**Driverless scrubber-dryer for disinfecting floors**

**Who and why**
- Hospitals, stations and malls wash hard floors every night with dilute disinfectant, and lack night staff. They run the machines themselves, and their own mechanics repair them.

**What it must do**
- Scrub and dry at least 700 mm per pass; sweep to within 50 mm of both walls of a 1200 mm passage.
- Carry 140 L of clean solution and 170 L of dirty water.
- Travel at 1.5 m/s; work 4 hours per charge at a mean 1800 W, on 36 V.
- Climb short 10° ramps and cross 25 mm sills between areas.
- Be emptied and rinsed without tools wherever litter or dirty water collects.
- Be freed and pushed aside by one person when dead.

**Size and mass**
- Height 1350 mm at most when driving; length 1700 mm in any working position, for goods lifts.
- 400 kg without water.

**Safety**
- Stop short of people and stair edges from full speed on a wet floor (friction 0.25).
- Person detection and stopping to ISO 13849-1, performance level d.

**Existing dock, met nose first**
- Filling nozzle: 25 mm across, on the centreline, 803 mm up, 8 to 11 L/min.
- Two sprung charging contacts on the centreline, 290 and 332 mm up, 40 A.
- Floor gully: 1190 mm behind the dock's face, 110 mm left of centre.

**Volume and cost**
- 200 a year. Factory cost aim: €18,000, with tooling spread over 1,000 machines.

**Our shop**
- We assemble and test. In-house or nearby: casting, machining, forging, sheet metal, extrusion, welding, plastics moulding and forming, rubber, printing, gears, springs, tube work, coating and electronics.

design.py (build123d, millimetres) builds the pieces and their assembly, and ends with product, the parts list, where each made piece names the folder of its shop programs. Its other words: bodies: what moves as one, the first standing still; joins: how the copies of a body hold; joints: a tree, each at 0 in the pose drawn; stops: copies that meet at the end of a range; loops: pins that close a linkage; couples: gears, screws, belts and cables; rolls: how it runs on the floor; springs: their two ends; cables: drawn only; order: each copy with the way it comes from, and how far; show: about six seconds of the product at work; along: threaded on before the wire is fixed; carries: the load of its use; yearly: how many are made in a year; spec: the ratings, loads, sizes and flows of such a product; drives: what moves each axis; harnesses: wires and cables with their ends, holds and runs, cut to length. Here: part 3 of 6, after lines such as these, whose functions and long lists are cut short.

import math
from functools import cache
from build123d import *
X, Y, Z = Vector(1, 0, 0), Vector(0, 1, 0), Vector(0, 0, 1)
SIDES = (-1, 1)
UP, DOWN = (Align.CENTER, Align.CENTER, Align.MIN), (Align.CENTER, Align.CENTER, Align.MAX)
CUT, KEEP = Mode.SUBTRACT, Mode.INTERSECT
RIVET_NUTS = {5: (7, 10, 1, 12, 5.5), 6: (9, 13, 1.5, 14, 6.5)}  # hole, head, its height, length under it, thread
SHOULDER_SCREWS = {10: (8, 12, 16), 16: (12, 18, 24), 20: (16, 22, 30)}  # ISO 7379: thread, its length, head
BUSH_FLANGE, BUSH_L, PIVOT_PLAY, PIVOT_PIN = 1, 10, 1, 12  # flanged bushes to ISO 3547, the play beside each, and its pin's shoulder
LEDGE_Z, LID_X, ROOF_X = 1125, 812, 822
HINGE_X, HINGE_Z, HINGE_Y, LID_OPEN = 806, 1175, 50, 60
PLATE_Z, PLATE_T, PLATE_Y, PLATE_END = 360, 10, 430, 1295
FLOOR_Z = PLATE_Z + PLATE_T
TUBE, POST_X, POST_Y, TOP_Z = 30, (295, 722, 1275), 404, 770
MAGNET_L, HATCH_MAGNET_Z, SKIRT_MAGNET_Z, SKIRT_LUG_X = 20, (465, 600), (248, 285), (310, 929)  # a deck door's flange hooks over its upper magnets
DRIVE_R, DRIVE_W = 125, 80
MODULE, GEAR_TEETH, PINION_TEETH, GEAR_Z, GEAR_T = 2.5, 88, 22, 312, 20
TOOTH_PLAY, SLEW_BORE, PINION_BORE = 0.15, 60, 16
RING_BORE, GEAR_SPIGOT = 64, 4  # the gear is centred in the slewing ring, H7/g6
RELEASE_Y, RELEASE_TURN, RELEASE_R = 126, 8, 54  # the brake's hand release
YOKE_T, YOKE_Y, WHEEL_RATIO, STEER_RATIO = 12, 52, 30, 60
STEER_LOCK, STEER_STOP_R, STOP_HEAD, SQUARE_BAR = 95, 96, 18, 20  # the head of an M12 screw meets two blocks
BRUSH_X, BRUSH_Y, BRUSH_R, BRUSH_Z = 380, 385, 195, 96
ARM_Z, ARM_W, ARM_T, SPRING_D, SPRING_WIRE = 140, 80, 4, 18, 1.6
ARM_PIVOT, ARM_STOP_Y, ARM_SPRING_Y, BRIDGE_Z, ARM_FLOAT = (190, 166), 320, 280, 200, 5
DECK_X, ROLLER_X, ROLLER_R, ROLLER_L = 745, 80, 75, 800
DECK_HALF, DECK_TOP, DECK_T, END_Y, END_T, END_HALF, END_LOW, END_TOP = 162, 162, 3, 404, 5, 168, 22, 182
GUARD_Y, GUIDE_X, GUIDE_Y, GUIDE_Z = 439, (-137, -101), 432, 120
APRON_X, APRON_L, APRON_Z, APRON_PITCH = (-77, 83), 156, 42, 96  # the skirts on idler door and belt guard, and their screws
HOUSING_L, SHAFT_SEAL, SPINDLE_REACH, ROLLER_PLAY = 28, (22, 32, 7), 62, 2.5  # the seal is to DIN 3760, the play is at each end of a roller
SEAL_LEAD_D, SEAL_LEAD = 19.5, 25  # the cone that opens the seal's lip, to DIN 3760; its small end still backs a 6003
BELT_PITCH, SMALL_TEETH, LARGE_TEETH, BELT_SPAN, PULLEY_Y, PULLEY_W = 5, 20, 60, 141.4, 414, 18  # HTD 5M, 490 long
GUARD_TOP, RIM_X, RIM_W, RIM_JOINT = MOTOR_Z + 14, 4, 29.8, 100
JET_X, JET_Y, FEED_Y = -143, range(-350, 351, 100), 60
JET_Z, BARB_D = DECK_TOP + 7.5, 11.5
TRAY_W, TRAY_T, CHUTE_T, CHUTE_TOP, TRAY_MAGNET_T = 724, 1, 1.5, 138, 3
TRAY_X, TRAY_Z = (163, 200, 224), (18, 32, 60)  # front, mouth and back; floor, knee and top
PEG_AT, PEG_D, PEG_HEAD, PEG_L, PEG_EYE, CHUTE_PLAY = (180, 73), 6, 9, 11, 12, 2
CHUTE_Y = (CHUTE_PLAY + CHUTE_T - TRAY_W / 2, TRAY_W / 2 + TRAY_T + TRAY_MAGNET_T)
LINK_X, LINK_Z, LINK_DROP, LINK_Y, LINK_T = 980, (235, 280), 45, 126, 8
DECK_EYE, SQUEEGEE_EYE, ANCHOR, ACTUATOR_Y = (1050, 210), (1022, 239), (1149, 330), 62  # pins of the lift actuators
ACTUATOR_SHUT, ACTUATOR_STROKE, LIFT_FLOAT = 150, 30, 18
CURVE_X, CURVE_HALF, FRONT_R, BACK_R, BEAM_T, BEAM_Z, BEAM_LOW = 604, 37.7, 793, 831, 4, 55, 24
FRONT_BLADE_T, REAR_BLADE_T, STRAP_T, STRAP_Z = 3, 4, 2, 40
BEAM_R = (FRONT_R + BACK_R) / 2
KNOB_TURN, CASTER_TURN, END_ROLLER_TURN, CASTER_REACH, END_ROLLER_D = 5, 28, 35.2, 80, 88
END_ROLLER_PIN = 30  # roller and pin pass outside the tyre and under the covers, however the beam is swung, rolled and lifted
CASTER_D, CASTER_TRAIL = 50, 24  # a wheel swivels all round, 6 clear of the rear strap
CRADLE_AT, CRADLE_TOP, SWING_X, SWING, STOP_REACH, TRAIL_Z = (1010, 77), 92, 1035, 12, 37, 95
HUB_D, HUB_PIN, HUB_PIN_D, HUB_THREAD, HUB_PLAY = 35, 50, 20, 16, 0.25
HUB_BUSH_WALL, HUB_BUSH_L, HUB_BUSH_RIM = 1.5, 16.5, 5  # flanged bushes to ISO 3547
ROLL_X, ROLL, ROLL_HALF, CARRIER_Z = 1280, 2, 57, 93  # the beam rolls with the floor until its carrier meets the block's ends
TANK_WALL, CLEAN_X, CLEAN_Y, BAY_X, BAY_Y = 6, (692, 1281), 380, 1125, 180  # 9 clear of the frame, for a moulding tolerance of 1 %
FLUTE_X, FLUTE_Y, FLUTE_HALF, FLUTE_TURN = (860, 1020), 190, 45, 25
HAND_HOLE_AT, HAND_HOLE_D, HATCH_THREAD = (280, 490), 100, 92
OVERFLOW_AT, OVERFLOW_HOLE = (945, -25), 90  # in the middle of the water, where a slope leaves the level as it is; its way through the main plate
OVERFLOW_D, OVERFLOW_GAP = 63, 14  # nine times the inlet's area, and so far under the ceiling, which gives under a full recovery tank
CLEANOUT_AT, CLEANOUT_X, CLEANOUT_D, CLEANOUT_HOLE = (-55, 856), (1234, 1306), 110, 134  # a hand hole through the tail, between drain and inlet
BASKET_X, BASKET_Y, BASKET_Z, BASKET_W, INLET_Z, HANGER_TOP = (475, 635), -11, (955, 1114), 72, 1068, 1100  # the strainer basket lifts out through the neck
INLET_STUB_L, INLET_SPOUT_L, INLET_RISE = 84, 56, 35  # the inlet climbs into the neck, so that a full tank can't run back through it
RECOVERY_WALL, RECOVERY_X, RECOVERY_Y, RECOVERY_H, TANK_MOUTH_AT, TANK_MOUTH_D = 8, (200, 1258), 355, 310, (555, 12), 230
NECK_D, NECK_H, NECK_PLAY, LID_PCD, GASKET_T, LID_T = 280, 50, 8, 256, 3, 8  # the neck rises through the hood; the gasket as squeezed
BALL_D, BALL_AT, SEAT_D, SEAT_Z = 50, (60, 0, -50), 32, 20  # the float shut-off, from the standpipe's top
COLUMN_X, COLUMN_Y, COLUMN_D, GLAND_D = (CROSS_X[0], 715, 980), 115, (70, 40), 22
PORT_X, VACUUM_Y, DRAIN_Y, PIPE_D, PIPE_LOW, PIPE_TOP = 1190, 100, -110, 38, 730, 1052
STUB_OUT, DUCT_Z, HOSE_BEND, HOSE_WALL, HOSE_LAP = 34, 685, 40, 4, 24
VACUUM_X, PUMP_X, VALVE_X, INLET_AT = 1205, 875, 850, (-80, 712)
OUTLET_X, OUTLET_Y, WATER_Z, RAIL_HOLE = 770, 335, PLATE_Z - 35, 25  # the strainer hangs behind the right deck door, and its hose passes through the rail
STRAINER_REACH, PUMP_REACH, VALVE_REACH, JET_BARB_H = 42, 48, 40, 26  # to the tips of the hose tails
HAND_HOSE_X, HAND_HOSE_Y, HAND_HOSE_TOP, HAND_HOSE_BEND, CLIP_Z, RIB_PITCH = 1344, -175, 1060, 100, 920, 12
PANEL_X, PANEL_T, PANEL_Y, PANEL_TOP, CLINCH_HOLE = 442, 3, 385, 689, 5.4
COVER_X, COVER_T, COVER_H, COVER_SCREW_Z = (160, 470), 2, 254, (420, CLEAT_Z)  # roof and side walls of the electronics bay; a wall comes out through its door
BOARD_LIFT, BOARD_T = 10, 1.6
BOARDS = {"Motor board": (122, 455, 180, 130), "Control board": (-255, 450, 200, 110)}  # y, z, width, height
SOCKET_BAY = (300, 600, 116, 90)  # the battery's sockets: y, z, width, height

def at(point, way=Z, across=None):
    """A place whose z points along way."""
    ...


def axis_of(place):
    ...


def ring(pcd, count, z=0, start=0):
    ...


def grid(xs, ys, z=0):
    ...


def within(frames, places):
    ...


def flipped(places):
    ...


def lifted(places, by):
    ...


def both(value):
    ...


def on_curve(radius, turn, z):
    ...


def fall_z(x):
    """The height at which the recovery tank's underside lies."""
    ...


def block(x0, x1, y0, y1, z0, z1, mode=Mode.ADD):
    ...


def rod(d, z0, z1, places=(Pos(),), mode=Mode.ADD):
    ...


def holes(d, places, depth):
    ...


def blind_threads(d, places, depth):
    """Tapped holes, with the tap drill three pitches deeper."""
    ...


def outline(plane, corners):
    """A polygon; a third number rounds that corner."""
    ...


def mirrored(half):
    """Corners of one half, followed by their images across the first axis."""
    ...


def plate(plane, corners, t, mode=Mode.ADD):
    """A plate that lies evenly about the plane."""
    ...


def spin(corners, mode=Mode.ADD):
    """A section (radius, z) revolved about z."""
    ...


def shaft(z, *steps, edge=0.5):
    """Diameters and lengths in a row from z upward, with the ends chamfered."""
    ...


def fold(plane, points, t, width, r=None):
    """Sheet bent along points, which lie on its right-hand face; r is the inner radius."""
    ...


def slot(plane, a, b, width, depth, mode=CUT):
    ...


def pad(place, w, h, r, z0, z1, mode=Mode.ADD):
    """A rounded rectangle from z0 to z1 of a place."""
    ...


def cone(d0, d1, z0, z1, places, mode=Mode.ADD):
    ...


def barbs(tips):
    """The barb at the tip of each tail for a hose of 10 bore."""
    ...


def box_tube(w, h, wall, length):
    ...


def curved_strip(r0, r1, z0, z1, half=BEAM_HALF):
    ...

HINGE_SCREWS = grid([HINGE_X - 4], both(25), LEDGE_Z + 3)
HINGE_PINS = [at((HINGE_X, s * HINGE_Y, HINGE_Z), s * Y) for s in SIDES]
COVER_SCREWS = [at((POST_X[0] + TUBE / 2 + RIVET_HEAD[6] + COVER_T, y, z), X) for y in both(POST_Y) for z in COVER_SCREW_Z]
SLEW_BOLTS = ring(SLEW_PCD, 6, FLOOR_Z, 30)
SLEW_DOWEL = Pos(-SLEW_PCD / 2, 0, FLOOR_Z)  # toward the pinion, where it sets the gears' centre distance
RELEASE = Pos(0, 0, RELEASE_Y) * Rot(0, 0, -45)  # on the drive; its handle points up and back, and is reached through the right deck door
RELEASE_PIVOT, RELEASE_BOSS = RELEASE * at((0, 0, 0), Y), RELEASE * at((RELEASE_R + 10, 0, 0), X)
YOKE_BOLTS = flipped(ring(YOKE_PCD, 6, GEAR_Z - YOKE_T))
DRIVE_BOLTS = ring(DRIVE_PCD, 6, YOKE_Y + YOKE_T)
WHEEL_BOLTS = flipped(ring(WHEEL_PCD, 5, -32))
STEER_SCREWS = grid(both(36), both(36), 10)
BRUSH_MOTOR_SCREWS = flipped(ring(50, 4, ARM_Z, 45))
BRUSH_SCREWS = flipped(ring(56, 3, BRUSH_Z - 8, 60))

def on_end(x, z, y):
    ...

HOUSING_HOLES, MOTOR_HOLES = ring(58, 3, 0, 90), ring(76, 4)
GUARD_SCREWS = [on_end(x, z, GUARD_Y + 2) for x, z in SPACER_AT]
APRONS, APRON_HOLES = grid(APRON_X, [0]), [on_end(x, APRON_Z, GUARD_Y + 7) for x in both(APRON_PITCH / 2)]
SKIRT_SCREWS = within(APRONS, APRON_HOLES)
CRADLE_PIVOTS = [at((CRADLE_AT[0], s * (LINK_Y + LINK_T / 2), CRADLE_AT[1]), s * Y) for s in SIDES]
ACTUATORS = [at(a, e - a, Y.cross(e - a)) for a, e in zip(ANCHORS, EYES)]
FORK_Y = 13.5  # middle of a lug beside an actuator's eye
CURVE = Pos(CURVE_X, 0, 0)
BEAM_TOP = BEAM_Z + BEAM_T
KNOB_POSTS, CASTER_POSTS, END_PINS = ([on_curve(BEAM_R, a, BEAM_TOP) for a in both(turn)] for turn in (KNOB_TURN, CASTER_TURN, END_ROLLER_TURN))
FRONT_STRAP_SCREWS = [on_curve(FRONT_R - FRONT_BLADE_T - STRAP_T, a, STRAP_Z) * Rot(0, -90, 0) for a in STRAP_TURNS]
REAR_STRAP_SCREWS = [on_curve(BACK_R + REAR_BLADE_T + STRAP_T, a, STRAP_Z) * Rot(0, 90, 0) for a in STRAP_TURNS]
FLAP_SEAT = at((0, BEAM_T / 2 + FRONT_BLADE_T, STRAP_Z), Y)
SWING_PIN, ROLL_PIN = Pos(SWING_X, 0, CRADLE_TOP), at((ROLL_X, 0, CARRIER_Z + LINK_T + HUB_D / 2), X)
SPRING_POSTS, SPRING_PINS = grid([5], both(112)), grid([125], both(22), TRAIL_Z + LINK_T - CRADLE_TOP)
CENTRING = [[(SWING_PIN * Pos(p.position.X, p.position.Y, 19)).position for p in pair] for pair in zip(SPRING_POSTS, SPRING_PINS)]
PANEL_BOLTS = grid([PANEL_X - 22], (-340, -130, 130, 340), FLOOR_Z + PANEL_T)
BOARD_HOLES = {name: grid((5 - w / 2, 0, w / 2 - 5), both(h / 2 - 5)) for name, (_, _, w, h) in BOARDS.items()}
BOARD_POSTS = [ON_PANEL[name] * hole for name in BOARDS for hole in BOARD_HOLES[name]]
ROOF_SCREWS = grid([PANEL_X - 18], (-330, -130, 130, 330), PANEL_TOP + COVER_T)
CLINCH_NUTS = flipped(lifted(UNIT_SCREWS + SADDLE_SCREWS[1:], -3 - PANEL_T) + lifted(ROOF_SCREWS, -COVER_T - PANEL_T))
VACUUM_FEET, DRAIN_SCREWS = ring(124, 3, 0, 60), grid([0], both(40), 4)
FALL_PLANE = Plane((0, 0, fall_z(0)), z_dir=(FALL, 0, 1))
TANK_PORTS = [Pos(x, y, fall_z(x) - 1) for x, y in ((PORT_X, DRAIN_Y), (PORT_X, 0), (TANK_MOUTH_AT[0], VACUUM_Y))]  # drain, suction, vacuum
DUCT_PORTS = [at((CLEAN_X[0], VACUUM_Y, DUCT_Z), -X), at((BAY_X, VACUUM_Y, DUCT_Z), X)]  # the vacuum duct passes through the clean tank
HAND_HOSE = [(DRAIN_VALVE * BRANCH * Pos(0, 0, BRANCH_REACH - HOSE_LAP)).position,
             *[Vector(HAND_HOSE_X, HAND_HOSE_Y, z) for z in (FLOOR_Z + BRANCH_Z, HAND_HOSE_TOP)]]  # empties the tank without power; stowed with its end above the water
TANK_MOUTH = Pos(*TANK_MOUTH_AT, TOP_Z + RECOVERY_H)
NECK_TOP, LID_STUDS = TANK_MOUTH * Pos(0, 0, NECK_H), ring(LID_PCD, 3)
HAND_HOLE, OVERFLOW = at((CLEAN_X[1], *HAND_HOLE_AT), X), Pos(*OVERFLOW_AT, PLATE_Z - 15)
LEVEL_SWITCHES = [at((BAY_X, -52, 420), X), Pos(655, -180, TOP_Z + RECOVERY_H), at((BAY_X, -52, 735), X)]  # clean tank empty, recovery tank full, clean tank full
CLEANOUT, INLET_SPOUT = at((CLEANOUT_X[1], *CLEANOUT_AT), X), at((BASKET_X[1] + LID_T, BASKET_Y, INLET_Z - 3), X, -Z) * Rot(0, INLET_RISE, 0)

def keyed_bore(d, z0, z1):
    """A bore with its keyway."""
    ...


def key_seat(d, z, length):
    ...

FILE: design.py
def make_belt_guard():
    with BuildPart() as guard:
        pad(on_end((RIM_X + DECK_HALF) / 2, (END_LOW + GUARD_TOP) / 2, GUARD_Y), DECK_HALF - RIM_X, GUARD_TOP - END_LOW, 3, 0, 2)
        holes(5.5, GUARD_SCREWS + SKIRT_SCREWS[2:], 8)
    return guard.part


def make_guard_rim():
    top = GUARD_TOP + 10
    with BuildPart() as rim:
        fold(Plane.XZ.offset(GUARD_Y - RIM_W / 2), [(DECK_HALF, END_LOW), (DECK_HALF, top), (RIM_X, top), (RIM_X, RIM_JOINT)], 2, RIM_W)
        block(0, END_HALF, -GUARD_Y, 3 - GUARD_Y, GUARD_TOP, top, CUT)  # clears the side cover when the deck is up
    return rim.part


def make_guard_floor():
    with BuildPart() as floor:  # closes the belt's case below
        fold(Plane.XZ.offset(GUARD_Y - RIM_W / 2), [(RIM_X, RIM_JOINT), (RIM_X, END_LOW), (DECK_HALF - 2, END_LOW)], 2, RIM_W)
    return floor.part


def make_deck_skirt():
    with BuildPart() as skirt:
        block(*both(APRON_L / 2), -GUARD_Y - 5, -GUARD_Y - 2, 0, APRON_Z + 11)
        holes(5.5, APRON_HOLES, 8)
    return skirt.part


def make_skirt_strap():
    with BuildPart() as strap:
        pad(on_end(0, APRON_Z, GUARD_Y + 5), APRON_L, 20, 3, 0, STRAP_T)
        holes(5.5, APRON_HOLES, 8)
    return strap.part


def make_deck_lug():
    with BuildPart() as lug:
        top = LINK_Z[1] - LINK_DROP + 13
        plate(Plane.XZ, [(-45, DECK_TOP), (45, DECK_TOP), (11, top, 10), (-11, top, 10)], LINK_T)
        rod(8, -5, 5, [at((0, 0, z - LINK_DROP), Y) for z in LINK_Z], CUT)
    return lug.part


def make_jet_bar():
    with BuildPart() as bar:  # the end plates close it, the left one with a plug
        box_tube(20, 15, 1.5, 2 * END_Y)
        holes(2, [at((0, 7.5, y + END_Y), Y) for y in JET_Y], 3)
        holes(7, [at((0, -7.5, END_Y - FEED_Y), -Y)], 3)
    return bar.part


def make_jet_barb():
    with BuildPart() as barb:  # for a hose of 10 bore
        shaft(0, (14, 6), (10, JET_BARB_H - 12))
        barbs([Pos(0, 0, JET_BARB_H)])
        rod(7, 0, 30, mode=CUT)
    return barb.part


def make_bearing_housing():
    seat = SHAFT_SEAL[1] / 2
    with BuildPart() as housing:  # for two 6003 and, on the wet side, a shaft seal
        shaft(-HOUSING_L, (46, HOUSING_L - 8), (70, 8))
        spin([(0, -HOUSING_L), (seat + 0.5, -HOUSING_L), (seat, 1 - HOUSING_L), (seat, -20), (17.5, -20), (17.5, -0.5), (18, 0), (0, 0)], CUT)
        holes(5, HOUSING_HOLES, 8)
    return housing.part


def seal_lead_in():
    """A polished cone from the bearings' shoulder up to the seal's land."""
    low, high = SEAL_LEAD_D / 2, SHAFT_SEAL[0] / 2 + 1
    spin([(low, -20), (high, -20), (high, -20 - (high - low) / math.tan(math.radians(SEAL_LEAD)))], CUT)


def make_drive_spindle():
    with BuildPart() as spindle:
        shaft(-SPINDLE_REACH, (28, SPINDLE_REACH - 29), (SHAFT_SEAL[0], 9), (17, 47.5), edge=1)
        seal_lead_in()
        blind_threads(6, [Pos(0, 0, 27.5)], 12)
        rod(8, -20, 20, [at((0, 0, -50), X)], CUT)
        key_seat(17, 17, 14)
    return spindle.part


def make_idler_spindle():
    with BuildPart() as spindle:
        shaft(-SPINDLE_REACH - END_T, (28, SPINDLE_REACH + END_T - 29), (SHAFT_SEAL[0], 9), (17, 19.5), edge=1)
        seal_lead_in()
        blind_threads(6, [Pos(0, 0, -0.5)], 12)
        rod(8, -20, 20, [at((0, 0, -55), X)], CUT)
    return spindle.part


def make_pulley_spacer():
    with BuildPart() as spacer:  # clamps the bearings' inner rings
        rod(22, 0, PULLEY_Y - END_Y)
        rod(17.2, 0, PULLEY_Y - END_Y, mode=CUT)
    return spacer.part


def tray_back(play=0):
    """The tray's section from the floor's rear edge up to the mouth."""
    (_, mouth, back), (floor, knee, top) = TRAY_X, TRAY_Z
    return [(back + play, floor), (back + play, knee + play / 2), (mouth + play, top + play / 2)]


def make_debris_chute():
    with BuildPart() as chute:  # its flared skirt leads the tray up to the pegs
        fold(Plane.XZ.offset(-sum(CHUTE_Y) / 2), [(DECK_HALF, CHUTE_TOP), (TRAY_X[1] + CHUTE_PLAY, CHUTE_TOP), *reversed(tray_back(CHUTE_PLAY))], CHUTE_T, CHUTE_Y[1] - CHUTE_Y[0])
    return chute.part


def make_chute_end():
    with BuildPart() as end:
        block(DECK_HALF, TRAY_X[1] + 4, CHUTE_Y[0] - CHUTE_T, CHUTE_Y[0], TRAY_Z[2] + 3, CHUTE_TOP + 2)
    return end.part


def make_chute_stop():
    top, low = CHUTE_TOP + 2, TRAY_Z[0] - CHUTE_T
    with BuildPart() as stop:
        plate(Plane.XZ.offset(-CHUTE_Y[1] - CHUTE_T / 2), [(DECK_HALF, low), (TRAY_X[2] + 4, low, 3), *tray_back(4)[1:], (TRAY_X[1] + 4, top, 3), (DECK_HALF, top)], CHUTE_T)
    return stop.part


def make_tray_peg():
    r, head = PEG_D / 2, PEG_HEAD / 2
    with BuildPart() as peg:
        spin([(0, 0), (head, 0), (head, 1.5), (r, 1.5), (r, PEG_L - 5), (head, PEG_L - 5), (head, PEG_L - 3), (r - 1, PEG_L), (0, PEG_L)])
    return peg.part


def make_debris_tray():
    with BuildPart() as tray:  # 1.5 litres
        fold(Plane.XZ, [(TRAY_X[0] + TRAY_T, TRAY_Z[0]), *tray_back()], TRAY_T, TRAY_W)
        rod(4, 0, TRAY_T, grid([TRAY_X[0] + 7], range(-340, 341, 40), TRAY_Z[0]), CUT)
    return tray.part


def make_tray_front():
    x, (floor, _, top), grip = TRAY_X[0], TRAY_Z, -GUARD_Y - 7
    with BuildPart() as front:  # it runs on to the machine's side, where its end is turned to the rear as a grip
        fold(Plane.XY.offset((floor + top) / 2), [(x, TRAY_W / 2 + TRAY_T), (x, grip), (x + 10, grip)], TRAY_T, top - floor)
        for z in (floor, top - 9):  # pressed down on the floor, the grip levers the far end up to its peg
            block(x - 1, x + 11, grip - 1, -TRAY_W / 2 - 4, z, z + 9, CUT)
    return front.part

def make_tray_end():
    x, (eye, z), ear = TRAY_X[0] + TRAY_T, PEG_AT, PEG_AT[1] + 8
    with BuildPart() as end:
        plate(Plane.XZ, [(x, TRAY_Z[0]), (*tray_back()[0], 2.5 * TRAY_T), *tray_back()[1:], (eye + 6, ear, 6), (x, ear, 6)], TRAY_T)
        rod(PEG_EYE, *both(TRAY_T), [at((eye, 0, z - (PEG_EYE - PEG_D) / 2), Y)], CUT)
    return end.part


def link_bar():
    a, b = (0, 0), (DECK_X - LINK_X, -LINK_DROP)
    slot(Plane.XZ, a, b, 24, LINK_T, Mode.ADD)
    return [[at((x, 0, z), Y)] for x, z in (a, b)]


def make_lower_link():
    with BuildPart() as link:
        root, tip = link_bar()
        rod(8, -5, 5, root, CUT)
        rod(12, -5, 5, tip, CUT)
    return link.part


def make_lift_arm():
    with BuildPart() as arm:
        root, tip = link_bar()
        rod(44, -LINK_T / 2, LINK_T / 2, root)
        plate(Plane.XZ, [(0, 0), (-6, 21), ((DECK_X - LINK_X) * 0.8, -LINK_DROP * 0.8 + 11)], LINK_T)
        rod(8, -5, 5, root, CUT)
        rod(12, -5, 5, tip, CUT)
    return arm.part


def make_rock_shaft():
    with BuildPart() as tube:
        rod(30, *both(LINK_Y - LINK_T / 2))
        rod(24, -200, 200, mode=CUT)
    return tube.part


def float_slot(eye, way):
    """The actuator lifts by one end of this slot; along the rest the tool follows the floor."""
    slot(Plane.XZ, (eye.X - way.X * 0.1, eye.Z - way.Z * 0.1), (eye.X - way.X * LIFT_FLOAT, eye.Z - way.Z * LIFT_FLOAT), 6.2, 20)


def make_deck_lever():
    eye = Vector(DECK_EYE[0] - LINK_X, 0, DECK_EYE[1] - LINK_Z[1])
    way = axis_of(ACTUATORS[1])
    with BuildPart() as lever:
        slot(Plane.XZ, (0, 0), (eye.X - LIFT_FLOAT / 2 * way.X, eye.Z - LIFT_FLOAT / 2 * way.Z), 38, 6, Mode.ADD)
        rod(46, -3, 3, [at((0, 0, 0), Y)])
        rod(30.3, -5, 5, [at((0, 0, 0), Y)], CUT)
        float_slot(eye, way)
    return lever.part


# ---- Squeegee
def make_cradle_bar():
    with BuildPart() as bar:
        block(SWING_X - 50, SWING_X + 20, *both(LINK_Y + LINK_T / 2), CRADLE_TOP - 30, CRADLE_TOP)
        blind_threads(8, CRADLE_PIVOTS, 15)
        holes(HUB_THREAD, [SWING_PIN], 30)
        holes(12, [SWING_PIN * Pos(-STOP_REACH, 0, 0)], 30)
        holes(8, within([SWING_PIN], SPRING_POSTS), 30)
    return bar.part


def make_cradle_lever():
    x, z = SQUEEGEE_EYE
    with BuildPart() as lever:
        plate(Plane.XZ, [(x - 25, CRADLE_TOP), (x + 25, CRADLE_TOP), (x + 25, z + 21, 10), (x - 10, z + 21, 16)], 6)
        float_slot(Vector(x, 0, z), axis_of(ACTUATORS[0]))
    return lever.part


def make_swing_hub():
    with BuildPart() as hub:
        shaft(HUB_BUSH_WALL + HUB_PLAY, (HUB_D, HUB_PIN - 2 * (HUB_BUSH_WALL + HUB_PLAY)))
        rod(HUB_PIN_D + 2 * HUB_BUSH_WALL, 0, 60, mode=CUT)
    return hub.part


def make_trailing_arm():
    level = Plane.XY.offset(TRAIL_Z - CRADLE_TOP + LINK_T / 2)
    with BuildPart() as arm:
        plate(level, mirrored([(-57, 28, 15), (60, 36), (ROLL_X - SWING_X - 15, 36, 3)]), LINK_T)
        rod(HUB_D + 0.2, 0, 30, mode=CUT)
        holes(8, SPRING_PINS, LINK_T)
        with BuildSketch(level):
            SlotArc(CenterArc((0, 0), STOP_REACH, 180.5 - SWING, 2 * SWING - 1, mode=Mode.PRIVATE), STOP_HEAD + 0.7)
        extrude(amount=10, both=True, mode=CUT)
    return arm.part


def make_roll_block():
    with BuildPart() as bar:
        block(ROLL_X - 30, ROLL_X, *both(ROLL_HALF), TRAIL_Z + LINK_T, TRAIL_Z + LINK_T + 30)
        holes(HUB_THREAD, [ROLL_PIN], 30)
    return bar.part


def make_beam_carrier():
    x, y, _ = (CURVE * KNOB_POSTS[1]).position
    level = Plane.XY.offset(CARRIER_Z + LINK_T / 2)
    with BuildPart() as carrier:
        plate(level, mirrored([(ROLL_X - 13, ROLL_HALF, 3), (x - 90, ROLL_HALF, 40), (x - 45, y + 24, 30), (x + 22, y + 24, 8), (x + 22, y - 24, 8), (x - 50, y - 36, 25)]), LINK_T)
        for s in SIDES:  # open slots let a snagged beam pull free
            slot(level, (x, s * y), (x + 40, s * y), 9, 20)
    return carrier.part


def make_beam_top():
    with BuildPart() as top:
        curved_strip(FRONT_R - 6, BACK_R + 6, BEAM_Z, BEAM_TOP)
        holes(30, [Pos(BEAM_R, 0, BEAM_TOP)], BEAM_T)
        holes(8, END_PINS, BEAM_T)
    return top.part


def make_beam_front():
    with BuildPart() as wall:
        curved_strip(FRONT_R, FRONT_R + BEAM_T, BEAM_LOW, BEAM_Z)
        holes(4, FRONT_STRAP_SCREWS, 12)
    return wall.part


def make_beam_back():
    with BuildPart() as wall:
        curved_strip(BACK_R - BEAM_T, BACK_R, BEAM_LOW, BEAM_Z)
        holes(4, REAR_STRAP_SCREWS, 12)
    return wall.part


def make_beam_end():
    with BuildPart() as end:
        block(*both((BACK_R - FRONT_R) / 2 - BEAM_T - 0.05), *both(BEAM_T / 2), BEAM_LOW, BEAM_Z)
        holes(6, [FLAP_SEAT], 10)
    return end.part


def make_end_flap():
    with BuildPart() as flap:  # closes the channel between the blades, so that only rubber comes near the floor
        block(*both((BACK_R - FRONT_R) / 2 - 0.05), BEAM_T / 2, BEAM_T / 2 + FRONT_BLADE_T, 0, BEAM_Z - 1)
        holes(6.6, [FLAP_SEAT], FRONT_BLADE_T)
    return flap.part


def make_front_blade():
    with BuildPart() as blade:
        curved_strip(FRONT_R - FRONT_BLADE_T, FRONT_R, 0, BEAM_Z - 1, CURVE_HALF)
        holes(4.5, FRONT_STRAP_SCREWS, 12)
        with Locations([on_curve(FRONT_R, a, 0) for a in range(-30, 31, 10)]):  # notches let the water in
            Box(20, 8, 20, mode=CUT)
    return blade.part


def make_rear_blade():
    with BuildPart() as blade:
        curved_strip(BACK_R, BACK_R + REAR_BLADE_T, 0, BEAM_Z - 1, CURVE_HALF)
        holes(4.5, REAR_STRAP_SCREWS, 12)
    return blade.part


def make_front_strap():
    with BuildPart() as strap:
        curved_strip(FRONT_R - FRONT_BLADE_T - STRAP_T, FRONT_R - FRONT_BLADE_T, STRAP_Z - 12, STRAP_Z + 12)
        holes(4.5, lifted(FRONT_STRAP_SCREWS, 1), 12)
    return strap.part


def make_rear_strap():
    with BuildPart() as strap:
        curved_strip(BACK_R + REAR_BLADE_T, BACK_R + REAR_BLADE_T + STRAP_T, STRAP_Z - 12, STRAP_Z + 12)
        holes(4.5, REAR_STRAP_SCREWS, 12)
    return strap.part


def make_suction_stub():
    with BuildPart() as stub:  # for a hose of 38 bore
        rod(PIPE_D, 0, 45)
        rod(PIPE_D - 4, 0, 45, mode=CUT)
    return stub.part


def make_beam_post():
    with BuildPart() as post:
        shaft(0, (24, CARRIER_Z - BEAM_TOP))
        blind_threads(8, [Pos(0, 0, CARRIER_Z - BEAM_TOP)], 17)
    return post.part


def make_caster_bracket():
    with BuildPart() as bracket:
        slot(Plane.XY.offset(CARRIER_Z - BEAM_TOP + 3), (0, 0), (CASTER_REACH, 0), 26, 6, Mode.ADD)
        rod(9, 0, 60, mode=CUT)
        rod(8, 0, 60, [Pos(CASTER_REACH, 0, 0)], CUT)
    return bracket.part


def make_end_roller():
    with BuildPart() as roller:
        shaft(0.2, (24, 1.8), (END_ROLLER_D, END_ROLLER_PIN - 2.2), edge=1)
        rod(10.1, 0, 60, mode=CUT)
    return roller.part


# ---- Tanks
def clean_tank_body(inset):
    x0, x1, half, r = CLEAN_X[0] + inset, CLEAN_X[1] - inset, CLEAN_Y - inset, 30 - inset
    reach = FLUTE_HALF + inset * math.tan(math.radians(FLUTE_TURN / 2))
    flute = ((-reach, 0, r), (0, reach * math.tan(math.radians(FLUTE_TURN)), 25 + inset), (reach, 0, r))  # along the wall, into it, radius
    front = [(x0 + depth, y + run, radius) for y in (-FLUTE_Y, 0, FLUTE_Y) for run, depth, radius in flute]
    flank = [(x + run, half - depth, radius) for x in FLUTE_X for run, depth, radius in flute]
    with BuildPart() as body:
        plate(Plane.XY.offset((FLOOR_Z + fall_z(0)) / 2), front + mirrored([(x0, half, r), *flank, (x1, half, r), (x1, BAY_Y + inset, r), (BAY_X - inset, BAY_Y + inset, 25 + inset)]),
              fall_z(0) - FLOOR_Z - 2 * inset)
        split(bisect_by=FALL_PLANE.offset(-inset), keep=Keep.BOTTOM)
        floor, *_, roof = body.faces().sort_by(Axis.Z)
        fillet([*floor.edges(), *roof.edges()], 20 - inset)
        rod(2 * (36 + inset), -500, 500, [at((x, 0, z), Y) for x in FLUTE_X for z in (FLOOR_Z - 30, fall_z(x) + 30)], CUT)  # flutes stiffen the flats
    return body.part


def tank_columns(inset, top):
    """The cones that are sunk into the recovery tank from below, or from the top. They meet as columns, which bear the vacuum."""
    mouth, waist = (d / 2 + inset for d in COLUMN_D)
    with BuildPart() as pin:
        spin([(0, 0), (mouth, 0), (waist, RECOVERY_H / 2), (0, RECOVERY_H / 2)])
    return [foot * Rot(180 * top, 0, 0) * pin.part for foot in grid(COLUMN_X, both(COLUMN_Y), TOP_Z + RECOVERY_H * top)]


def recovery_tank_body(inset):
    lean = 5
    shrink = inset * (1 + math.sin(math.radians(lean))) / math.cos(math.radians(lean))
    x0, x1, half = RECOVERY_X[0] + shrink, RECOVERY_X[1] - shrink, RECOVERY_Y - shrink
    with BuildPart() as body:
        extrude(outline(Plane.XY.offset(TOP_Z + inset), mirrored([(x1, half, 90 - shrink), (x0, half, 150 - shrink)])), amount=RECOVERY_H - 2 * inset, dir=Z, taper=lean)
        split(bisect_by=FALL_PLANE.offset(inset))
        fillet(body.edges().group_by(Axis.Z)[-1], 55 - inset)
        fillet(body.faces().sort_by(Axis.Z)[0].edges(), 20 - inset)
        for top in (False, True):
            add(tank_columns(inset, top), mode=CUT)
        floor, *_, roof = body.faces().filter_by(GeomType.PLANE).sort_by(Axis.Z)
        fillet([edge for face in (floor, roof) for mouth in face.inner_wires() for edge in mouth.edges()], 12 - inset)
    return body.part


def make_clean_tank():
    with BuildPart() as tank:
        add(clean_tank_body(0))
        add(clean_tank_body(TANK_WALL), mode=CUT)
        holes(25, [at((CLEAN_X[0], *INLET_AT), -X)], 10)
        holes(20, [at((OUTLET_X, OUTLET_Y, FLOOR_Z), -Z)], 10)
        holes(OVERFLOW_D, [at((*OVERFLOW_AT, FLOOR_Z), -Z)], 10)
        holes(GLAND_D, LEVEL_SWITCHES[::2], 10)
        holes(PIPE_D, DUCT_PORTS, 10)
        holes(HAND_HOLE_D, [HAND_HOLE], 10)
    return tank.part


def make_recovery_tank():
    with BuildPart() as tank:  # 170 litres to the standpipe's top and the inlet's lip
        add(recovery_tank_body(0))
        add(recovery_tank_body(RECOVERY_WALL), mode=CUT)
        holes(TANK_MOUTH_D, [TANK_MOUTH], 10)
        holes(GLAND_D, LEVEL_SWITCHES[1:2], 10)
        holes(PIPE_D, flipped(TANK_PORTS), 11)
        holes(CLEANOUT_D, [CLEANOUT], CLEANOUT_X[1] - CLEANOUT_X[0])
    return tank.part


def make_tank_neck():
    with BuildPart() as neck:  # from PE pipe 280 SDR 11
        rod(NECK_D, -NECK_H, 0)
        rod(TANK_MOUTH_D, -NECK_H, 0, mode=CUT)
        blind_threads(8, LID_STUDS, 24)
    return neck.part


def make_tank_lid():
    with BuildPart() as lid:  # three knobs clamp it on its gasket
        shaft(-10, (TANK_MOUTH_D - 2, 10 + GASKET_T), (NECK_D, LID_T), (40, 6), edge=1)
        blind_threads(8, [Pos(0, 0, 17)], 18)
        rod(9, 0, 20, LID_STUDS, CUT)
    return lid.part


def make_tank_gasket():
    with BuildPart() as gasket:
        rod(NECK_D - 2, 0, 4)
        rod(9, 0, 4, LID_STUDS, CUT)
        rod(TANK_MOUTH_D - 4, 0, 4, mode=CUT)  # stretched over the lid's spigot
    return gasket.part


def pipe(d, length, wall=3):
    with BuildPart() as tube:
        rod(d, 0, length)
        rod(d - 2 * wall, 0, length, mode=CUT)
    return tube.part


def make_standpipe():
    return pipe(PIPE_D, PIPE_TOP - PIPE_LOW)


def make_drain_stub():
    return pipe(PIPE_D, round(fall_z(PORT_X)) + RECOVERY_WALL - 1 - PIPE_LOW)


def make_inlet_stub():
    return pipe(PIPE_D, INLET_STUB_L)


def make_inlet_spout():
    with BuildPart() as spout:  # mitred to lie against the hanger
        rod(PIPE_D, -PIPE_D, INLET_SPOUT_L)
        rod(SEAT_D, -PIPE_D, INLET_SPOUT_L, mode=CUT)
        split(bisect_by=Plane(Rot(0, -INLET_RISE, 0)))
    return spout.part


def make_cleanout_neck():
    return pipe(CLEANOUT_D, CLEANOUT_X[1] - CLEANOUT_X[0], (CLEANOUT_D - HAND_HOLE_D) / 2)


def neck_chord(x):
    """From where to where a bar spans the recovery tank's neck."""
    half = math.sqrt(TANK_MOUTH_D ** 2 / 4 - (x - TANK_MOUTH_AT[0]) ** 2)
    return [round(TANK_MOUTH_AT[1] + y, 1) for y in both(half)]


def make_basket_hanger():
    (y0, y1), low = neck_chord(BASKET_X[1] + LID_T), INLET_Z - 45
    with BuildPart() as hanger:  # carries the inlet's spout and the back of the basket
        plate(Plane.YZ.offset(BASKET_X[1] + LID_T / 2), [(y0, HANGER_TOP), (y0, low, 20), (y1, low, 40), (y1, HANGER_TOP)], LID_T)
        holes(SEAT_D, [at((BASKET_X[1], BASKET_Y, INLET_Z), -X)], LID_T)
    return hanger.part


def make_basket_rest():
    x = BASKET_X[0] - LID_T - 1
    with BuildPart() as rest:  # carries the front of the basket
        block(x, x + LID_T, *neck_chord(x), HANGER_TOP - 20, HANGER_TOP)
    return rest.part


def make_basket():
    (x0, x1), (z0, z1) = BASKET_X, BASKET_Z
    with BuildPart() as basket:  # slots of 2 hold back lint and grit
        fold(Plane.XZ, [(x0, z1 - 8), (x0, z0), (x1, z0), (x1, HANGER_TOP - 4)], TRAY_T, BASKET_W)
        holes(PIPE_D, [at((x1, 0, INLET_Z), X)], TRAY_T)
        for y in range(-30, 31, 5):
            block(x0, x0 + TRAY_T, y - 1, y + 1, z0 + 12, z0 + 82, CUT)
            for x in (x0 + 12, x1 - 77):
                block(x, x + 65, y - 1, y + 1, z0, z0 + TRAY_T, CUT)
    return basket.part


def make_basket_side():
    (x0, x1), (z0, top), r = BASKET_X, BASKET_Z, 2.5 * TRAY_T
    with BuildPart() as side:  # lies on its two ears, and keeps spray from the float's cage
        plate(Plane.XZ, [(x0 - LID_T, top, 4), (x0 - LID_T, HANGER_TOP), (x0, HANGER_TOP), (x0, z0, r), (x1, z0, r), (x1, HANGER_TOP), (x1 + LID_T, HANGER_TOP), (x1 + LID_T, top, 4)], TRAY_T)
        slot(Plane.XZ, (x0 + 55, top - 18), (x1 - 55, top - 18), 20, 10)  # for the fingers
    return side.part


def make_vacuum_duct():
    return pipe(PIPE_D, BAY_X - CLEAN_X[0] + 2 * STUB_OUT)


def make_fill_stub():
    return pipe(25, TANK_WALL + STUB_OUT)


def make_outlet_stub():
    return pipe(20, 36)


def make_overflow_pipe():
    return pipe(OVERFLOW_D, round(fall_z(OVERFLOW_AT[0])) - TANK_WALL - OVERFLOW_GAP - OVERFLOW.position.Z)


def make_electronics_panel():
    with BuildPart() as panel:
        fold(Plane.XZ, [(PANEL_X - 36, FLOOR_Z), (PANEL_X + PANEL_T, FLOOR_Z), (PANEL_X + PANEL_T, PANEL_TOP), (PANEL_X - 28, PANEL_TOP)], PANEL_T, 2 * PANEL_Y)
        pad(at((PANEL_X, 0, FLOOR_Z), X, Y), 190, 28, 5, -50, 10, CUT)  # steering bolts
        pad(at((PANEL_X, *SOCKET_BAY[:2]), X, Y), *SOCKET_BAY[2:], 10, 0, PANEL_T, CUT)
        holes(6.6, PANEL_BOLTS, PANEL_T)
        holes(CLINCH_HOLE, CLINCH_NUTS, PANEL_T)
        holes(3, BOARD_POSTS, PANEL_T)
    return panel.part


def make_bay_roof():
    top, half = PANEL_TOP + COVER_T, PANEL_Y + COVER_T
    with BuildPart() as roof:  # sheds what drips from the tank and the fill hose
        fold(Plane.XZ, [(COVER_X[1], top), (COVER_X[0], top), (COVER_X[0], top - 18)], COVER_T, 2 * half)
        pad(Pos(POST_X[0] + 5, -half, top), 44, 40, 8, -COVER_T, 0, CUT)  # mast harness
        holes(4.5, ROOF_SCREWS, COVER_T)
    return roof.part


def make_bay_wall():
    x, y, middle = COVER_SCREWS[0].position.X - COVER_T, PANEL_Y + 0.3, sum(COVER_SCREW_Z) / 2
    with BuildPart() as wall:  # behind a battery door, it keeps hands and water from the live parts
        fold(Plane.XY, [(x, POST_Y + 12), (x, y), (PANEL_X + PANEL_T, y)], COVER_T, COVER_H)
        holes(6.6, within([Pos(0, 0, -middle)], COVER_SCREWS[2:]), COVER_T)
    return wall.part


def board(name):
    with BuildPart() as laminate:
        Box(*BOARDS[name][2:], BOARD_T, align=UP)
        rod(3.2, 0, BOARD_T, BOARD_HOLES[name], CUT)
    return laminate.part


def make_motor_board():
    return board("Motor board")


def make_control_board():
    return board("Control board")


# ---- Standard parts
def hexagon(across, z0, z1, mode=Mode.ADD):
    with BuildSketch(Plane.XY.offset(z0)) as sketch:
        RegularPolygon(across / 2, 6, major_radius=False)
    extrude(sketch.sketch, amount=z1 - z0, mode=mode)


@cache
def make_cap_screw(d, length):
    with BuildPart() as screw:
        shaft(-length, (d, length), ({4: 7, 5: 8.5, 6: 10, 8: 13, 10: 16, 12: STOP_HEAD}[d], d), edge=d / 10)
        hexagon(0.8 * d, d / 2, d, CUT)
    return screw.part


@cache
def make_button_screw(d, length):
    r, h = {3: 5.7, 4: 7.6, 5: 9.5, 6: 10.5}[d] / 2, 0.55 * d
    with BuildPart() as screw:
        spin([(0, -length), (0.38 * d, -length), (d / 2, 0.12 * d - length), (d / 2, 0), (r, 0), (r, 0.15 * h), (0.9 * r, 0.4 * h), (0.42 * r, h), (0, h)])
        hexagon(0.6 * d, h / 3, h, CUT)
    return screw.part


@cache
def make_tapping_screw(d, length):
    with BuildPart() as screw:
        spin([(0, -length), (0.1 * d, -length), (d / 2, 0.8 * d - length), (d / 2, 0), (0.95 * d, 0), (0.95 * d, 0.48 * d), (0.62 * d, 0.83 * d), (0, 0.83 * d)])
        hexagon(0.6 * d, 0.4 * d, d, CUT)
    return screw.part


@cache
def make_shoulder_screw(d, length):
    thread, reach, head = SHOULDER_SCREWS[d]
    with BuildPart() as screw:
        shaft(-reach, (thread, reach), (d - 0.02, length), (head, 0.7 * d))
        hexagon(d / 2, length + 0.3 * d, length + d, CUT)
    return screw.part


@cache
def make_nut(d, across, height, collar=0):
    with BuildPart() as nut:
        hexagon(across, 0, height)
        if collar:
            rod(0.9 * across, height, height + collar)
        rod(d, 0, height + collar, mode=CUT)
    return nut.part


@cache
def make_ring(bore, outside, width):
    with BuildPart() as washer:
        rod(outside, 0, width)
        rod(bore, 0, width, mode=CUT)
    return washer.part


@cache
def make_pin(d, z0, z1):
    with BuildPart() as pin:
        shaft(z0, (d, z1 - z0), edge=d / 10)
    return pin.part


def make_set_screw(d, length):
    with BuildPart() as screw:
        add(make_pin(d, -length, 0))
        hexagon(d / 2, -d / 2, 0, CUT)
    return screw.part


@cache
def make_clip(bore, outside, thick, gap):
    with BuildPart() as clip:
        add(make_ring(bore, outside, thick))
        block(0, outside, -gap / 2, gap / 2, 0, thick, CUT)
    return clip.part


@cache
def make_bush(d, wall=BUSH_FLANGE, length=BUSH_L, rim=4):
    with BuildPart() as bush:
        shaft(0, (d + 2 * rim, wall), (d + 2 * wall, length - wall), edge=0.2)
        rod(d + 0.04, 0, length, mode=CUT)
    return bush.part


@cache
def make_key(length):
    with BuildPart() as key:
        slot(Plane.YZ, (0, 2.5 - length / 2), (0, length / 2 - 2.5), 5, 5, Mode.ADD)
    return key.part


@cache
def make_spacer(d, across, length):
    with BuildPart() as spacer:
        hexagon(across, 0, length)
        rod(d, -5, 0)
        holes(d, [Pos(0, 0, length)], 2.2 * d)
    return spacer.part


@cache
def make_knob(d, length, across):
    with BuildPart() as knob:
        shaft(-length, (d, length), (2.2 * d, d), (across, 1.5 * d), edge=1)
        rod(across / 3, 0, 40, ring(1.12 * across, 5), CUT)
    return knob.part


@cache
def make_tapped_knob():
    with BuildPart() as knob:
        shaft(0, (16, 4), (34, 8), edge=1.5)
        rod(10, 0, 20, ring(38, 5), CUT)
        rod(8, 0, 10.5, mode=CUT)
    return knob.part


def make_actuator_pin():
    with BuildPart() as pin:  # groove for a clip DIN 6799 5
        shaft(-FORK_Y - 5, (10, 2), (6, 2 * FORK_Y + 6.3), (5, 0.75), (6, 2.5), edge=0.4)
    return pin.part


def make_magnet(stud_length):
    with BuildPart() as magnet:
        shaft(-stud_length, (6, stud_length), (18, MAGNET_L))
    return magnet.part


def make_tray_magnet():
    with BuildPart() as magnet:
        shaft(0, (25, TRAY_MAGNET_T), edge=0.3)
    return magnet.part


def make_rivet_nut(d):
    hole, head, height, length, thread = RIVET_NUTS[d]
    with BuildPart() as nut:  # without the collar that setting raises behind the wall
        shaft(-length, (hole, length), (head, height), edge=0.3)
        rod(d, -length, height, mode=CUT)
        rod(hole - 1.6, thread - length, height, mode=CUT)
    return nut.part


def make_clinch_nut():
    with BuildPart() as nut:
        rod(CLINCH_HOLE, -0.9, 0)
        rod(7.9, 0, 2)
        rod(4, -1, 2, mode=CUT)
    return nut.part


def make_o_ring(bore, cord):
    with BuildPart() as seal:
        Torus((bore + cord) / 2, cord / 2)
    return seal.part


def make_grommet(plate_t, hole=50):
    with BuildPart() as grommet:  # without the pierced membrane that closes round the wires
        shaft(-3, (1.16 * hole, 3), (hole, plate_t), (1.16 * hole, 3), edge=1)
        rod(hole - 8, -5, 20, mode=CUT)
    return grommet.part


def make_shaft_seal():
    bore, outside, width = SHAFT_SEAL[0] / 2, SHAFT_SEAL[1] / 2, SHAFT_SEAL[2]
    with BuildPart() as seal:  # its lip faces the water
        spin([(outside, 0), (outside, width), (bore + 0.6, width), (bore, 1.5), (bore + 0.6, 0.5), (bore + 2, 0.5), (bore + 2, width - 2), (outside - 1.5, width - 2), (outside - 1.5, 0)])
    return seal.part


def make_bearing_cap():
    with BuildPart() as cap:
        shaft(0.5, (30, 8))
        rod(26, 0, 6.5, mode=CUT)
    return cap.part


def make_rail_plug():
    with BuildPart() as plug:
        spin([(0, -14), (8.5, -14), (9.04, -12), (9.04, 0), (13, 0), (13, 18, 11), (0, 18)])
    return plug.part


def make_arm_spring():
    return make_ring(SPRING_D - 2 * SPRING_WIRE, SPRING_D, BRIDGE_Z - ARM_Z - ARM_T)


def make_centring_spring():
    span = (CENTRING[0][1] - CENTRING[0][0]).length
    with BuildPart() as spring:
        rod(13.4, 9, span - 9, [at((0, 0, 0), X)])
        rod(10.2, 11, span - 11, [at((0, 0, 0), X)], CUT)
        block(5.5, span - 5.5, -0.8, 0.8, -0.8, 0.8)
        rod(13.2, -0.8, 0.8, grid((0, span), [0]))
        rod(10, -2, 2, grid((0, span), [0]), CUT)
    return spring.part


# ---- Bought drives
def make_slew_outer():
    with BuildPart() as race:
        rod(170, PLATE_Z - 24, PLATE_Z)
        rod(120.1, 0, 400, mode=CUT)
        holes(8, SLEW_BOLTS, 40)
        holes(8.02, [SLEW_DOWEL], 24)
    return race.part


def make_slew_inner():
    with BuildPart() as race:
        rod(120, GEAR_Z + GEAR_T, PLATE_Z - 4)
        rod(RING_BORE, 0, 400, mode=CUT)
        holes(8, YOKE_BOLTS, 60)
    return race.part


def make_steering_motor():
    with BuildPart() as motor:
        pad(Pos(), 90, 90, 8, 0, 10)
        shaft(-4, (59.7, 4), (72, 90))
        pad(Pos(), 60, 60, 8, 90, 185)
        rod(56, 185, 212)  # absolute encoder
        rod(20.1, -4, 40, mode=CUT)
        rod(8.06, 40, 212, mode=CUT)
        rod(31, 105, 170, mode=CUT)
        holes(6.6, STEER_SCREWS, 10)
    return motor.part


def make_steering_rotor():
    with BuildPart() as rotor:  # its smooth hand wheel steers a machine without power: 1.5 degrees a turn, with 15 N at the rim
        shaft(40.5, (8, 64.7), (30, 64.6), (8, 44.2), (50, 12), edge=1)
        holes(14, [Pos(15, 0, 226)], 5)  # for a fingertip
    return rotor.part


def make_steering_shaft():
    with BuildPart() as output:
        shaft(0.5, (15.98, GEAR_T + 3.5), (20, FLOOR_Z - GEAR_Z - GEAR_T + 37.9))
        key_seat(PINION_BORE, 12.5, 20)
        rod(6, 0, 14, mode=CUT)
    return output.part


def make_wheel_gearbox():
    with BuildPart() as housing:
        shaft(-5.9, (144, YOKE_Y - 6.1), (176, 12), edge=1)
        rod(30, -6, 14, mode=CUT)
        rod(130, 14, YOKE_Y, mode=CUT)
        holes(8, DRIVE_BOLTS, 2 * YOKE_T)
    return housing.part


def make_wheel_flange():
    with BuildPart() as flange:
        shaft(-30, (49.9, 8), (110, 16), edge=1)
        holes(8, WHEEL_BOLTS, 26)
    return flange.part


def make_traction_stator():
    with BuildPart() as stator:
        shaft(14, (130, 90), edge=2)
        rod(81, 24, 94, mode=CUT)
        rod(15.06, 0, 110, mode=CUT)
    return stator.part


def make_traction_rotor():
    with BuildPart() as rotor:
        shaft(-5.5, (22, 18.5), (15, 11.2), (80, 69.6), (15, 16.2), (76, 7), (15, 22))  # sun wheel, magnets, brake disc, encoder end
    return rotor.part


def make_traction_brake():
    with BuildPart() as brake:
        shaft(104, (103, 34), edge=1)
        rod(6, *both(RELEASE_R + 4), [RELEASE_PIVOT])
        rod(78, 109.7, 117.3, mode=CUT)
        rod(18, 100, 150, mode=CUT)
    return brake.part


def make_release_stirrup():
    with BuildPart() as stirrup:  # draws the brake's armature off, and latches there, so that a dead machine can be pushed
        rod(2 * RELEASE_R + 8, -6, 6, [RELEASE])
        rod(12, -9, 0, [RELEASE_BOSS])
        rod(2 * RELEASE_R, -7, 7, [RELEASE], CUT)
        pad(RELEASE * Pos(-58, 0, 0), 100, 140, 1, -7, 7, CUT)
        rod(6.06, -70, 70, [RELEASE_PIVOT], CUT)
        holes(6, [RELEASE_BOSS], 8)
    return stirrup.part


def make_release_handle():
    with BuildPart() as grip:
        shaft(-8, (6, 8), (9, 16), (14, 20), edge=1)
    return grip.part


def make_release_sensor():
    with BuildPart() as sensor:  # on the brake's end face; it is on only while the stirrup lies home, 1.5 under its nose
        pad(RELEASE * Pos(RELEASE_R - 7, 0, 0), 28, 16, 2, 12, 20)
        rod(7, 7.5, 12, [RELEASE * Pos(RELEASE_R + 2, 0, 0)])
    return sensor.part


def make_traction_encoder():
    with BuildPart() as encoder:
        shaft(138, (56, 12), edge=1)
        rod(18, 138, 141, mode=CUT)
    return encoder.part


def make_drive_rim():
    with BuildPart() as rim:
        spin([(25, -32), (92, -32, 4), (94, -DRIVE_W / 2), (104, -DRIVE_W / 2), (104, DRIVE_W / 2 - 2), (95, DRIVE_W / 2 - 2), (93, -22, 6), (25, -22)])
        holes(9, WHEEL_BOLTS, 12)
    return rim.part


def make_drive_tyre():
    with BuildPart() as tyre:
        spin([(104, -DRIVE_W / 2), (DRIVE_R, -DRIVE_W / 2, 9), (DRIVE_R, DRIVE_W / 2, 9), (104, DRIVE_W / 2)])
    return tyre.part


def make_brush_motor():
    z = ARM_Z + ARM_T
    with BuildPart() as motor:
        shaft(z - 3, (23.7, 3), (62, 62), (60, 100), edge=1)
        rod(12.06, 0, z + 30, mode=CUT)
        holes(5, BRUSH_MOTOR_SCREWS, 15)
        sealed_socket("Brush motor")
    return motor.part


def make_brush_shaft():
    with BuildPart() as output:
        shaft(BRUSH_Z + 6, (11.98, ARM_Z + ARM_T + 23.9 - BRUSH_Z))
        block(5, 7, -6, 6, 0, BRUSH_Z + 32, CUT)
    return output.part


def make_side_brush():
    root = BRUSH_Z - 12
    with BuildPart() as brush:
        tufts = []
        for count, inner, outer in ((54, 90, BRUSH_R - 10), (36, 70, BRUSH_R - 48)):
            way = Vector(outer - inner, 0, -root)
            tuft = Solid.make_cone(3.5, 7, way.length + 9, Plane((inner, 0, root), z_dir=way))
            tufts += [place * tuft for place in ring(0, count)]
        spin([(15, BRUSH_Z), (94, BRUSH_Z, 4), (102, BRUSH_Z - 18), (48, BRUSH_Z - 18), (44, BRUSH_Z - 8), (15, BRUSH_Z - 8)])
        add(tufts)
        split(bisect_by=Plane.XY)
        holes(6.6, BRUSH_SCREWS, 10)
    return brush.part


def make_roller_brush():
    ends = [Pos(0, 0, ROLLER_L / 2), *flipped([Pos(0, 0, -ROLLER_L / 2)])]
    recess, depth = HOUSING_L + 1, SPINDLE_REACH - END_Y + ROLLER_L / 2 + ROLLER_PLAY
    with BuildPart() as roller:
        with BuildSketch():
            Circle(46)
            with PolarLocations(60, 20):  # rows of tufts
                Trapezoid(11, 32, 86, rotation=90)
            Circle(ROLLER_R, mode=KEEP)
        extrude(amount=ROLLER_L / 2, both=True)
        holes(74, ends, recess)
        holes(28.2, ends, depth)
        cone(28.2, 36, -recess - 4, -recess, ends, CUT)
        for place in ends:  # a flared slot finds the drive pin
            plate(Plane(place * at((0, 0, 0), X, -Z)), mirrored([(recess, 10), (recess + 6, 4.1), (depth, 4.1)]), 54, CUT)
    return roller.part

def make_roller_motor():
    with BuildPart() as motor:
        shaft(-176, (96, 24), (100, 152), edge=2)
        holes(17.06, [Pos()], 60)
        holes(6, MOTOR_HOLES, 14)
        sealed_socket("Roller motor")
    return motor.part


def make_roller_motor_shaft():
    with BuildPart() as output:
        shaft(-59.9, (17, 68.9), (13.98, 18.5))
        key_seat(14, 18.5, 14)
        holes(6, [Pos(0, 0, 27.5)], 12)
    return output.part


def pitch_radius(teeth):
    return teeth * BELT_PITCH / (2 * math.pi)


def pulley_teeth(teeth):
    z, r = PULLEY_Y - END_Y, pitch_radius(teeth) - 0.57
    rod(2 * r, z, z + PULLEY_W)
    rod(3.1, z, z + PULLEY_W, ring(2 * r - 1.2, teeth), CUT)


def make_small_pulley():
    with BuildPart() as pulley:
        pulley_teeth(SMALL_TEETH)
        rod(36, 0, 1, [Pos(0, 0, 9), Pos(0, 0, 27)])
        keyed_bore(14, 0, 30)
    return pulley.part


def make_large_pulley():
    with BuildPart() as pulley:
        pulley_teeth(LARGE_TEETH)
        keyed_bore(17.02, 0, 30)
    return pulley.part


def make_belt():
    lean = math.asin((pitch_radius(LARGE_TEETH) - pitch_radius(SMALL_TEETH)) / BELT_SPAN)
    with BuildPart() as belt:
        with BuildSketch(Plane.XY.offset(PULLEY_Y - END_Y + 1)):
            for out, mode in ((1.2, Mode.ADD), (-0.55, CUT)):
                low, high = pitch_radius(LARGE_TEETH) + out, pitch_radius(SMALL_TEETH) + out
                a, b = (low * math.cos(lean), low * math.sin(lean)), (high * math.cos(lean), BELT_SPAN + high * math.sin(lean))
                with BuildLine():
                    ThreePointArc((-a[0], a[1]), (0, -low), a)
                    Line(a, b)
                    ThreePointArc(b, (0, BELT_SPAN + high), (-b[0], b[1]))
                    Line((-b[0], b[1]), (-a[0], a[1]))
                make_face(mode=mode)
        extrude(amount=15)
    return belt.part


def make_actuator():
    with BuildPart() as case:
        slot(Plane.XY.offset(29), (-38, 0), (0, 0), 44, 30, Mode.ADD)  # gearbox
        slot(Plane.XZ, (0, 0), (0, 10), 20, 20, Mode.ADD)
        rod(6.1, -11, 11, [at((0, 0, 0), Y)], CUT)
        shaft(44, (33, 60), (36, 14))
        rod(34, 44, 102, [Pos(-38, 0, 0)])  # motor
        sealed_socket("Lift actuator")
        rod(20.06, 42, 200, mode=CUT)
    return case.part


def make_actuator_rod():
    with BuildPart() as ram:
        shaft(42 - ACTUATOR_SHUT, (20, ACTUATOR_SHUT - 32), edge=2)
        rod(6.1, -11, 11, [at((0, 0, 0), Y)], CUT)
    return ram.part


def make_caster_stem():
    with BuildPart() as stem:
        shaft(52.4, (17, 1.5), (12, 8.2), (26, 3.9), (8, 35))
    return stem.part


def make_caster_fork():
    axle = at((CASTER_TRAIL, 0, CASTER_D / 2), Y)
    with BuildPart() as fork:
        plate(Plane.XZ, [(-14, 57), (CASTER_TRAIL - 4, 17, 6), (CASTER_TRAIL + 10, 19, 6), (14, 57)], 26)
        block(-30, 60, -10.3, 10.3, 0, 54, CUT)
        shaft(57, (30, 5))
        rod(12.06, 50, 62, mode=CUT)
        rod(8, -15, 15, [axle])
    return fork.part


def make_caster_wheel():
    with BuildPart() as wheel:
        spin([(4.04, -10), (CASTER_D / 2, -10, 5), (CASTER_D / 2, 10, 5), (4.04, 10)])
    return wheel.part


def make_hinge_base():
    with BuildPart() as base:
        plate(Plane.XZ, [(HINGE_X - 14, LEDGE_Z), (HINGE_X + 8, LEDGE_Z), (HINGE_X + 6, HINGE_Z + 6, 5), (HINGE_X - 6, HINGE_Z + 6, 5)], 2 * HINGE_Y)
        block(700, 900, *both(HINGE_Y - 3), LEDGE_Z + 3, 1300, CUT)
        rod(6, -12, 0, HINGE_PINS)
        holes(6.6, HINGE_SCREWS, 3)
    return base.part


def make_hinge_leaf():
    with BuildPart() as leaf:
        block(HINGE_X - 70, HINGE_X, *both(HINGE_Y - 3), HINGE_Z, HINGE_Z + 3)
        rod(12, -14, -3, HINGE_PINS)
        block(HINGE_X - 12, 900, *both(HINGE_Y - 14), 1100, 1300, CUT)
        holes(6.04, HINGE_PINS, 13)
    return leaf.part


# ---- Bought water and air parts
def make_vacuum_motor():
    with BuildPart() as motor:
        shaft(20, (144, 4), (90, 76), (144, 72), (PIPE_D, 30), edge=1)
        rod(6.6, 20, 24, VACUUM_FEET, CUT)
        rod(36, 50, 82, [at((0, 0, 130), X)])  # exhaust
        rod(30, 0, 90, [at((0, 0, 130), X), Pos(0, 0, 120)], CUT)
        sealed_socket("Vacuum motor")
    return motor.part


@cache
def make_hose_cuff(bore, lever=False):
    with BuildPart() as cuff:
        shaft(-24, (bore + 8, 7), (bore + 10, 10), (bore + 8, 7), edge=1)
        if lever:
            block(bore / 2 + 3, bore / 2 + 8, *both(16), -16, -8)  # the clamp's lever
        else:
            rod(9, -10, 10, [at((bore / 2 + 8, 0, -12), Y)])  # the clamp's worm
        rod(bore, -24, 0, mode=CUT)
    return cuff.part


def make_feed_cuff():
    with BuildPart() as cuff:  # drawn at the size over the barb, which the clamp closes it behind
        shaft(-18, (15, 2), (16.5, 7), (15, 9))
        block(7, 12, -3, 3, -16, -9)  # the clamp's ear
        rod(BARB_D, -18, 0, mode=CUT)
    return cuff.part


def make_hose_plug():
    with BuildPart() as plug:  # as expanded, it stretches the hose by 5 %
        shaft(-20, (PIPE_D + 2, 20), (50, 6), edge=1)
        pad(Pos(), 8, 40, 3, 6, 22)
    return plug.part


def make_hatch_ring():
    with BuildPart() as frame:
        shaft(-TANK_WALL, (HAND_HOLE_D - 0.4, TANK_WALL), (HAND_HOLE_D + 26, 8))
        rod(HATCH_THREAD, -TANK_WALL, 8, mode=CUT)
    return frame.part


def make_hatch_cap():
    with BuildPart() as cap:
        shaft(-4, (HATCH_THREAD, 12), (HAND_HOLE_D + 12, 4))
        pad(Pos(), 70, 10, 4, 12, 20)
    return cap.part


def make_hose(corners):
    with BuildPart() as tube:
        with BuildLine() as line:
            FilletPolyline(corners, radius=HOSE_BEND) if len(corners) > 2 else Line(corners)
        with BuildSketch(Plane(corners[0], z_dir=corners[1] - corners[0])):
            Circle(PIPE_D / 2 + HOSE_WALL)
            Circle(PIPE_D / 2 - 0.2, mode=CUT)
        sweep(path=line.wire())
    return tube.part


def make_hand_hose():
    r, cuff = PIPE_D / 2, HOSE_LAP + 2
    with BuildPart() as hose:
        with BuildLine() as line:
            FilletPolyline(HAND_HOSE, radius=HAND_HOSE_BEND)
        path = line.wire()
        start, length = Plane(path @ 0, z_dir=path % 0), path.length
        along = lambda runs: [at(path @ (run / length), path % (run / length)) for run in runs]
        with BuildSketch(start):
            Circle(r + 2)
        sweep(path=path)
        rod(2 * (r + HOSE_WALL), 0, cuff, along((0, length - cuff)))
        rod(2 * (r + HOSE_WALL), -3, 3, along(range(cuff + RIB_PITCH, round(length) - cuff - 6, RIB_PITCH)))
        with BuildSketch(start):
            Circle(r - 0.2)
        sweep(path=path, mode=CUT)
    return hose.part


def make_hose_clamp():
    bore = PIPE_D + 2 * HOSE_WALL - 1
    with BuildPart() as clamp:
        rod(bore + 2, 6, 18)
        rod(9, -10, 10, [at((bore / 2 + 5, 0, 12), Y)])  # worm
        rod(bore, 0, 20, mode=CUT)
    return clamp.part


def make_float_shutoff():
    """A return bend on the standpipe's top, which is its origin. The air rises through a seat that faces down, and the ball floats up against it."""
    cage, floor = [Pos(BALL_AT[0], 0, 0)], BALL_AT[2] - BALL_D / 2
    with BuildPart() as shutoff:
        rod(PIPE_D + 10, -HOSE_LAP, SEAT_Z)
        rod(BALL_D + 8, floor - 3, SEAT_Z + 3, cage)
        for wall, mode in ((0, Mode.ADD), (3, CUT)):
            slot(Plane.XY.offset(SEAT_Z + 19), (0, 0), BALL_AT[:2], PIPE_D + 10 - 2 * wall, 38 - 2 * wall, mode)
        rod(PIPE_D, -HOSE_LAP, 0, mode=CUT)
        rod(SEAT_D, 0, SEAT_Z + 3, [Pos(), *cage], CUT)
        rod(BALL_D + 2, floor, SEAT_Z, cage, CUT)
        for place in within(cage, ring(BALL_D - 10, 6, (floor + SEAT_Z) / 2, 30)):
            pad(place * at((0, 0, 0), X, Y), 18, SEAT_Z - floor - 8, 4, 0, 10, CUT)
    return shutoff.part


def make_float_ball():
    with BuildPart() as ball:
        Sphere(BALL_D / 2)
    return ball.part


def make_column_bung():
    with BuildPart() as bung:  # keeps rinsing water from running down a column onto the electronics
        cone(61, 67, -50, -20, [Pos()])
    return bung.part


def make_fill_valve():
    with BuildPart() as valve:  # origin at the fill stub's end
        shaft(-24, (35, 24), (42, 40), (25, 30), edge=1)
        rod(24.8, -24, 0, mode=CUT)
        rod(19, 0, 70, mode=CUT)
    return valve.part


def make_buffer(size, d, below, above):
    with BuildPart() as buffer:
        shaft(-below, (d, below), (size, size), (d, above))
    return buffer.part
